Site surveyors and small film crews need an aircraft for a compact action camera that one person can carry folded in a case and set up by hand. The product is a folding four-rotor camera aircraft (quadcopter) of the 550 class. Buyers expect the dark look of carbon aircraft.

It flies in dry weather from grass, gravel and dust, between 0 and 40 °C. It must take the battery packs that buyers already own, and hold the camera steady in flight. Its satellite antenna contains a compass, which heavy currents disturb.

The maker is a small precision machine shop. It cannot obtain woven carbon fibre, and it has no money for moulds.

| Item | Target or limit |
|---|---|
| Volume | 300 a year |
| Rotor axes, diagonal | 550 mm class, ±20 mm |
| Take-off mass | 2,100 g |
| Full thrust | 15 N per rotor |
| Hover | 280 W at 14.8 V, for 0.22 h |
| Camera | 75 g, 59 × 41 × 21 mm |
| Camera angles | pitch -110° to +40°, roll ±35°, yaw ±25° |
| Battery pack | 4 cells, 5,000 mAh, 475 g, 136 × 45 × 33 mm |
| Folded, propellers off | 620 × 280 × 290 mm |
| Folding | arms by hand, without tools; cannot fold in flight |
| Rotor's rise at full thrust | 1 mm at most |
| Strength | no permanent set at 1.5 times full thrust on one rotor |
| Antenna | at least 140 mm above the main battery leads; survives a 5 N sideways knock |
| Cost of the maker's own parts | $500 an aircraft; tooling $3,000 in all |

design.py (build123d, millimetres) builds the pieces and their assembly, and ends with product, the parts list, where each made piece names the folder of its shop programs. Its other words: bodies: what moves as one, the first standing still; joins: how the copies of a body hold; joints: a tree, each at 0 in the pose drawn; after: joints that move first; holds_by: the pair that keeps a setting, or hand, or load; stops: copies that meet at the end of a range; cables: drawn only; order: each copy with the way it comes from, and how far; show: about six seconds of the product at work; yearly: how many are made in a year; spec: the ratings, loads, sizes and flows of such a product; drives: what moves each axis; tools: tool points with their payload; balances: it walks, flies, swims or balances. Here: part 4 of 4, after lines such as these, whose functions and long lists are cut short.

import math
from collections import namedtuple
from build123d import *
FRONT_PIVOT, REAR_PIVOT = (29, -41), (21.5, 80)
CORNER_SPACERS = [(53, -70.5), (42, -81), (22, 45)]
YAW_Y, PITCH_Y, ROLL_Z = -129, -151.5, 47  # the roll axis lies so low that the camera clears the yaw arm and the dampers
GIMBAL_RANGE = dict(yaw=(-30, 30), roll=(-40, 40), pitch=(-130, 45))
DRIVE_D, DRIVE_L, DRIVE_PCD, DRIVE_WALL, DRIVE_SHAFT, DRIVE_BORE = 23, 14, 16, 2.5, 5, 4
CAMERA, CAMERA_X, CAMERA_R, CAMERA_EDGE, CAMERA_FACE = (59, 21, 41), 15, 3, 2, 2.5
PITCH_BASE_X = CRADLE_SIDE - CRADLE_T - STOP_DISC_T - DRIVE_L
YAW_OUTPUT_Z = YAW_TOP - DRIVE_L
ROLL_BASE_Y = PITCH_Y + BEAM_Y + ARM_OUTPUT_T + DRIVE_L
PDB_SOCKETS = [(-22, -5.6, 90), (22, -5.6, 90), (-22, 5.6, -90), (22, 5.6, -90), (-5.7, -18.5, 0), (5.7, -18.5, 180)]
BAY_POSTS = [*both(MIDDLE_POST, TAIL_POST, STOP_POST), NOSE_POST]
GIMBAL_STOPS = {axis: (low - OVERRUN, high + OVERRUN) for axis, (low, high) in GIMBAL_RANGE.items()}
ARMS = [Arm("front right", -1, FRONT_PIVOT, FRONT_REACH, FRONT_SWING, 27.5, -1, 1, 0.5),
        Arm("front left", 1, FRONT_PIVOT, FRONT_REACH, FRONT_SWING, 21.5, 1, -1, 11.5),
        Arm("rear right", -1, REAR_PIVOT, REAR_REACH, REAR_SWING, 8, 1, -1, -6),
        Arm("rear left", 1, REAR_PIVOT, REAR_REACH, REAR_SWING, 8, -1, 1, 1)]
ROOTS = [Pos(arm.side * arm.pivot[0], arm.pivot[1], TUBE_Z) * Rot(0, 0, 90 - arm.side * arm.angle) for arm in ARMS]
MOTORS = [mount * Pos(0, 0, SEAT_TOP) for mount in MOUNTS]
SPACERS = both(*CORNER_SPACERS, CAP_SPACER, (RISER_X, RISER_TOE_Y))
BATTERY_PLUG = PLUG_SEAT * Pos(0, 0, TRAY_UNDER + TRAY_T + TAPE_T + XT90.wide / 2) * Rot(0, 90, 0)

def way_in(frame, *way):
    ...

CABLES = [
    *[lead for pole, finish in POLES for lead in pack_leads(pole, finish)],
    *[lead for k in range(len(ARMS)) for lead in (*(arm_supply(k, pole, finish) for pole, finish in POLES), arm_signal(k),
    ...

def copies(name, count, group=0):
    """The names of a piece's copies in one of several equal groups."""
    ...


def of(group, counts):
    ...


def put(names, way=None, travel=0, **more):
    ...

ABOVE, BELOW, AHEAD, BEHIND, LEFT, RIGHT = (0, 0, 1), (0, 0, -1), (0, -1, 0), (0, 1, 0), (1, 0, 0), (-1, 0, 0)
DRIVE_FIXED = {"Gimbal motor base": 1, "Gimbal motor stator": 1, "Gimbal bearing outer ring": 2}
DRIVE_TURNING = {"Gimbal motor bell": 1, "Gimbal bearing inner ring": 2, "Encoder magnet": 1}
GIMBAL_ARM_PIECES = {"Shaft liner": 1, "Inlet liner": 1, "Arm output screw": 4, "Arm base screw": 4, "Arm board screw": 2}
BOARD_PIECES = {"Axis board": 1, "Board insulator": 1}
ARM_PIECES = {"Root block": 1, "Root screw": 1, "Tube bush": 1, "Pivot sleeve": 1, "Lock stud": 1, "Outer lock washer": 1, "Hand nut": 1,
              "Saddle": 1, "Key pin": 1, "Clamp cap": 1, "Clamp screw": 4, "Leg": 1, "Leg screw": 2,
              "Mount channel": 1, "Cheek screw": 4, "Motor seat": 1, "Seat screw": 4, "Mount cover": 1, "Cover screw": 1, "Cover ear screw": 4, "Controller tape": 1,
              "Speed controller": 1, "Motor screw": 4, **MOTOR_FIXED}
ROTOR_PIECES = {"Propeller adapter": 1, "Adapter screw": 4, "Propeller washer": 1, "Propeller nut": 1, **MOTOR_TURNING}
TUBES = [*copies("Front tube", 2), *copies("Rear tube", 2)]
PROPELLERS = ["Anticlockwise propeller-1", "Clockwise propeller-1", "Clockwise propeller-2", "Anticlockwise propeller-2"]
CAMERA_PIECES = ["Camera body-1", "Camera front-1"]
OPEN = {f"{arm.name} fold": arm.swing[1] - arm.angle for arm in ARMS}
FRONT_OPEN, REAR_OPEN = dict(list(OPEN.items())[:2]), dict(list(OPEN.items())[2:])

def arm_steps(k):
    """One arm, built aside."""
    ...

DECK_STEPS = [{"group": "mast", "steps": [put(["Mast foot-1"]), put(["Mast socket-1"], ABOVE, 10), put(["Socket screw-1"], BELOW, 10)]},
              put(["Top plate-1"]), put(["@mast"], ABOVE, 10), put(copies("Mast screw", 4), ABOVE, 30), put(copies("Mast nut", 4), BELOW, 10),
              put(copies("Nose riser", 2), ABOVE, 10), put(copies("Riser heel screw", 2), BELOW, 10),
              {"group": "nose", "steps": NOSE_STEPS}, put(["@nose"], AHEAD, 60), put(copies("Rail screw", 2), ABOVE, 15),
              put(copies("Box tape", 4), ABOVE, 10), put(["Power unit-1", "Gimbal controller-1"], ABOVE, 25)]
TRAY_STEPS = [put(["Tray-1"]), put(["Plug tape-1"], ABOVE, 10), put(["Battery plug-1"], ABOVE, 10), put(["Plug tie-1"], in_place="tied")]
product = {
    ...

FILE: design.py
    "bodies": {
        "frame": ["Bottom plate-1"],
        **{f"{arm.name} arm": [TUBES[k], *of(k, ARM_PIECES)] for k, arm in enumerate(ARMS)},
        **{f"{arm.name} rotor": [PROPELLERS[k], *of(k, ROTOR_PIECES)] for k, arm in enumerate(ARMS)},
        "yaw link": ["Yaw arm-1", "Yaw stop pin-1", "Roll stop pin-1", *of(0, DRIVE_TURNING | GIMBAL_ARM_PIECES), *of(1, DRIVE_FIXED | BOARD_PIECES), "Roll cover-1", *copies("Low lid screw", 2, 1)],
        "roll link": ["Roll arm-1", "Pitch stop pin-1", *of(1, DRIVE_TURNING | GIMBAL_ARM_PIECES), *of(2, DRIVE_FIXED | BOARD_PIECES), "Pitch cover-1", "Pitch cap-1", *copies("Lid screw", 2)],
        "pitch link": ["Cradle-1", "Pitch stop-1", *of(2, DRIVE_TURNING | {"Shaft liner": 1}), *of(0, {"Cradle screw": 4, "Bracket screw": 2}), "Camera bracket-1", *CAMERA_PIECES,
                       "Sensor tape-1", "Inertial sensor-1"],
    },
    # Every screw in a tapped hole is set with medium thread locker, and the lock studs with a strong one; all loose nuts have nylon inserts, the hand nuts too.
    # The screws of the axis boards carry 1 g, and are tightened to 0.1 N m only.
    "joins": [
        *[[f"{piece}-{k + 1}", TUBES[k], "clamp"] for k in range(len(ARMS)) for piece in ("Root block", "Saddle", "Clamp cap")],
        *[[f"Tube bush-{k + 1}", TUBES[k], "glue"] for k in range(len(ARMS))],
        *[[f"{pin}-{k + 1}", f"{piece}-{k + 1}", "press"] for k in range(len(ARMS)) for pin, piece in (("Pivot sleeve", "Root block"), ("Key pin", "Saddle"))],
        ["Yaw stop pin-1", "Yaw arm-1", "press"], ["Roll stop pin-1", "Yaw arm-1", "press"], ["Pitch stop pin-1", "Roll arm-1", "press"],
        *[[nut, "Bottom plate-1", "press"] for nut in copies("Tray nut", 2)],
        *[[socket, "Distribution board-1", "solder"] for socket in copies("Supply socket", len(PDB_SOCKETS))],
        *[[f"Controller tape-{k + 1}", f"{piece}-{k + 1}", "glue"] for k in range(len(ARMS)) for piece in ("Mount channel", "Speed controller")],
        *[[tape, piece, "glue"] for tape, *pieces in (
            ("Box tape-1", "Top plate-1", "Flight controller-1"), ("Box tape-2", "Top plate-1", "Power unit-1"), ("Box tape-3", "Top plate-1", "Receiver-1"),
            ("Box tape-4", "Nose plate-1", "Gimbal controller-1"), ("Lamp tape-1", "Bottom plate-1", "Status lamp-1"), ("Plug tape-1", "Tray-1", "Battery plug-1"),
            ("Antenna tape-1", "Antenna platform-1", "Satellite antenna-1"), ("Sensor tape-1", "Cradle-1", "Inertial sensor-1"), ("Mast rod-1", "Mast socket-1", "Antenna platform-1"),
            ("Bottom plate-1", "Battery pad-1", "Battery pad-2", "Arm rest-1", "Arm rest-2"), ("Pitch cap-1", "Pitch cover-1")) for piece in pieces],
        # Dampers and grommets are rubber, and their lips are pulled through the holes
        *[[damper, plate, "snap"] for damper in copies("Damper", 4) for plate in ("Lower damper plate-1", "Upper damper plate-1")],
        *[[f"Drop washer-{k}", f"Anti-drop pin-{k}", "snap"] for k in (1, 2)],
        ["Small grommet-1", "Bottom plate-1", "snap"],
        *[["Plug tie-1", piece, "tie"] for piece in ("Tray-1", "Battery plug-1")],
        *[[tie, "Mast rod-1", "clamp"] for tie in copies("Cable tie", 2)],
        *[["Battery strap-1", piece, "tie"] for piece in ("Battery-1", *copies("Post bumper", 2))],
        *[[f"Shaft liner-{k}", f"Gimbal motor bell-{k}", "glue"] for k in (1, 2, 3)],
        ["Inlet liner-1", "Yaw arm-1", "glue"], ["Inlet liner-2", "Roll arm-1", "glue"],
        # Plugs hold by their sprung contacts, and pull out by hand
        *[[plug, box, "press"] for plug, box in (("Bus plug-1", "Flight controller-1"), ("Bus plug-2", "Power unit-1"), ("Servo plugs-1", "Flight controller-1"),
                                                 ("Servo plugs-2", "Flight controller-1"), ("Servo plugs-3", "Receiver-1"), ("Battery socket-1", "Battery plug-1"),
                                                 *zip(copies("Supply plug", len(PDB_SOCKETS)), copies("Supply socket", len(PDB_SOCKETS))))],
    ],
    "joints": [
        *[{"name": f"{arm.name} fold", "type": "hinge", "on": "frame", "moves": f"{arm.name} arm", "at": list(ROOTS[k].position), "axis": [0, 0, -arm.side],
           "range": [end - arm.angle for end in arm.swing], "holds_by": [f"Outer lock washer-{k + 1}", "Bottom plate-1"], **({"after": FRONT_OPEN} if arm.pivot == REAR_PIVOT else {})}
          for k, arm in enumerate(ARMS)],
        *[{"name": f"{arm.name} rotor", "type": "hinge", "on": f"{arm.name} arm", "moves": f"{arm.name} rotor", "at": list(MOTORS[k].position), "axis": [0, 0, arm.hand], "after": OPEN}
          for k, arm in enumerate(ARMS)],
        {"name": "gimbal yaw", "type": "hinge", "on": "frame", "moves": "yaw link", "at": [0, YAW_Y, YAW_OUTPUT_Z], "axis": [0, 0, 1], "range": list(GIMBAL_RANGE["yaw"])},
        {"name": "gimbal roll", "type": "hinge", "on": "yaw link", "moves": "roll link", "at": [0, ROLL_BASE_Y - DRIVE_L, ROLL_Z], "axis": [0, -1, 0], "range": list(GIMBAL_RANGE["roll"])},
        {"name": "gimbal pitch", "type": "hinge", "on": "roll link", "moves": "pitch link", "at": [PITCH_BASE_X + DRIVE_L, PITCH_Y, ROLL_Z], "axis": [-1, 0, 0], "range": list(GIMBAL_RANGE["pitch"])},
    ],
    "stops": [
        *[{"joint": f"{arm.name} fold", "at": end - arm.angle, "between": [f"Lock stud-{k + 1}", "Bottom plate-1"]} for k, arm in enumerate(ARMS) for end in arm.swing],
        *[{"joint": f"gimbal {axis}", "at": end, "between": [f"{axis.title()} stop pin-1", piece]}
          for axis, piece in (("yaw", "Lower damper plate-1"), ("roll", "Roll arm-1"), ("pitch", "Pitch stop-1")) for end in GIMBAL_STOPS[axis]],
    ],
    "drives": [
        *[{"joint": f"{arm.name} rotor", "by": [f"Motor base-{k + 1}", f"Motor bell-{k + 1}"], "rated": 0.2, "peak": 0.29, "speed": 63900} for k, arm in enumerate(ARMS)],
        *[{"joint": f"gimbal {axis}", "by": [f"Gimbal motor base-{k + 1}", f"Gimbal motor bell-{k + 1}"], "rated": 0.025, "peak": 0.04, "speed": 130}
          for k, axis in enumerate(("yaw", "roll", "pitch"))],
    ],
    "tools": [{"on": "Camera body-1", "at": [CAMERA_X, PITCH_Y, ROLL_Z], "payload_kg": 0.075}],
    "balances": True,
    # 14.8 V, 19 A at hover, 90 A at full throttle and 75 A at the cap on the common throttle: pack (150 A), XT90 on the tray (90 A continuous; the only inlet, and the isolator), thin-wall 10 AWG to the
    #   distribution board, which has a fuse and a keyed XT30 socket for each load. The pack's balance lead is left out
    #   Rotor motors, 15 A rated and 22 A peak each: 30 A fuse, XT30, 16 AWG through the tube, a 30 A controller in the mount, three leads to the motor.
    #   Each controller's top throttle is set on the bench to 22 A on a full pack. It takes its pulses from the flight controller by a two-core servo lead, drawn as one
    #   Gimbal controller, 3 A, of which 2.2 A are drawn at most: 4 A fuse, XT30, red and black pair; commands by the grey bus cable from the power unit.
    #   Gimbal motors, 0.6 A each, and their angle sensors: an axis board behind each motor. A flat harness of two supply cores and a data pair, 2.8 wide, chains the
    #   boards and the inertial sensor through liners of 3.4 bore; its sockets and cores bear 3 A.
    # 5 V, 3 A: 4 A fuse, XT30, power unit, by its coiled cable to the flight controller, which feeds the receiver (orange bundle) and the lamp; the antenna hangs on the power unit's bus.
    # 5 V, 1 A: last axis board, to the inertial sensor and the camera, which records on its own card.
    # The pack has no cut-out of its own: the power unit reads its voltage, and the flight controller warns and then lands.
    # There are no brakes, fans or stop button: the transmitter's sticks disarm the motors, and loss of signal lands the aircraft.
    "cables": CABLES,
    "order": [
        put(["Bottom plate-1"]), put(["Small grommet-1"], ABOVE, 10), put(copies("Tray nut", 2), BELOW, 10), put(copies("Battery pad", 2), BELOW, 10),
        put([*copies("Body spacer", len(SPACERS)), *copies("Pivot post", 4)], ABOVE, 10), put(copies("Belly screw", len(SPACERS) + 4), BELOW, 10),
        put(copies("Bay post", len(BAY_POSTS)), BELOW, 10), put(copies("Bay screw", len(BAY_POSTS) - 2), ABOVE, 10),
        {"group": "board", "steps": [put(["Distribution board-1"]), put(copies("Supply socket", len(PDB_SOCKETS)), ABOVE, 10)]},
        put(copies("Board screw", 4), BELOW, 15), put(copies("Board spacer", 4), ABOVE, 15), put(["@board"], ABOVE, 35), put(copies("Board nut", 4), ABOVE, 10),
        put([*copies("Tray spacer", 2), *copies("Tail spacer", 2), *copies("Arm rest", 2)], ABOVE, 10),
        {"group": "tray", "steps": TRAY_STEPS}, put(["@tray"], ABOVE, 10), put([*copies("Tray screw", 2), *copies("Tail screw", 2)], ABOVE, 15),
        put(copies("Post bumper", 2), BELOW, 40), put(["Battery skid-1"], BELOW, 10), put(copies("Skid screw", len(BAY_POSTS)), BELOW, 10),
        put(copies("Wear washer", 4), ABOVE, 35),
        *[step for k, arm in enumerate(ARMS) for step in ({"group": f"{arm.name} arm", "steps": arm_steps(k)}, put([f"@{arm.name} arm"], ABOVE, 90))],
        put(copies("Wear washer", 4, 1), ABOVE, 10), put(copies("Outer lock washer", 4), BELOW, 20), put(copies("Hand nut", 4), BELOW, 20),
        {"group": "deck", "steps": DECK_STEPS}, put(copies("Supply plug", len(PDB_SOCKETS)), ABOVE, 10), put(["@deck"], ABOVE, 90),
        put([*copies("Deck screw", 2 * len(CORNER_SPACERS) + 4), *copies("Deck cap screw", 2), *copies("Riser toe screw", 2)], ABOVE, 15),
        put(["Drop washer-1"], path=[[0, 0, -3], [0, -40, 0]]), put(["Drop washer-2"], path=[[0, 0, -3], [22, 0, 0], [0, -110, 0]]),
        put(["Flight controller-1"], ABOVE, 25), put(["Receiver-1", "Receiver aerials-1"], ABOVE, 25),
        put(["Bus plug-1", "Servo plugs-2", "Servo plugs-3"], BEHIND, 6), put(["Bus plug-2", "Servo plugs-1"], AHEAD, 6),
        put(["Mast rod-1"], ABOVE, 20), put(["Antenna platform-1"], ABOVE, 15), put(["Antenna tape-1"], ABOVE, 10), put(["Satellite antenna-1"], ABOVE, 10),
        put(copies("Cable tie", 2), in_place="tied"),
        put(["Lamp tape-1"], BELOW, 10), put(["Status lamp-1"], BELOW, 15),
        put(PROPELLERS, ABOVE, 25), put(copies("Propeller washer", 4), ABOVE, 15), put(copies("Propeller nut", 4), ABOVE, 15),
        put(["Battery-1"], BEHIND, 150), put(["Battery strap-1"], in_place="wound"), put(["Battery socket-1"], way_in(BATTERY_PLUG, 0, 1, 0), 15),
    ],
    "show": [
        {"move": FRONT_OPEN, "seconds": 1.2}, {"move": REAR_OPEN, "seconds": 1},
        {"move": {**{f"{arm.name} rotor": 1080 for arm in ARMS}, "gimbal pitch": -90, "gimbal yaw": 30}, "seconds": 1.5, "steady": True},
        {"move": {**{f"{arm.name} rotor": 2160 for arm in ARMS}, "gimbal pitch": -20, "gimbal yaw": -30, "gimbal roll": 40}, "seconds": 1.5, "steady": True},
        {"move": {**{f"{arm.name} rotor": 2880 for arm in ARMS}, "gimbal pitch": 0, "gimbal yaw": 0, "gimbal roll": 0}, "seconds": 1, "steady": True},
    ],
    "spec": {"grams": 2100,
             "volts": 14.8, "watts": 280, "run_hours": 0.22,  # at hover
             "loads": [{"on": seat, "newtons": 15, "way": list(ABOVE)} for seat in ("Motor seat-1", "Motor seat-3")]},  # full thrust at 22 A; the left arms mirror these two
}
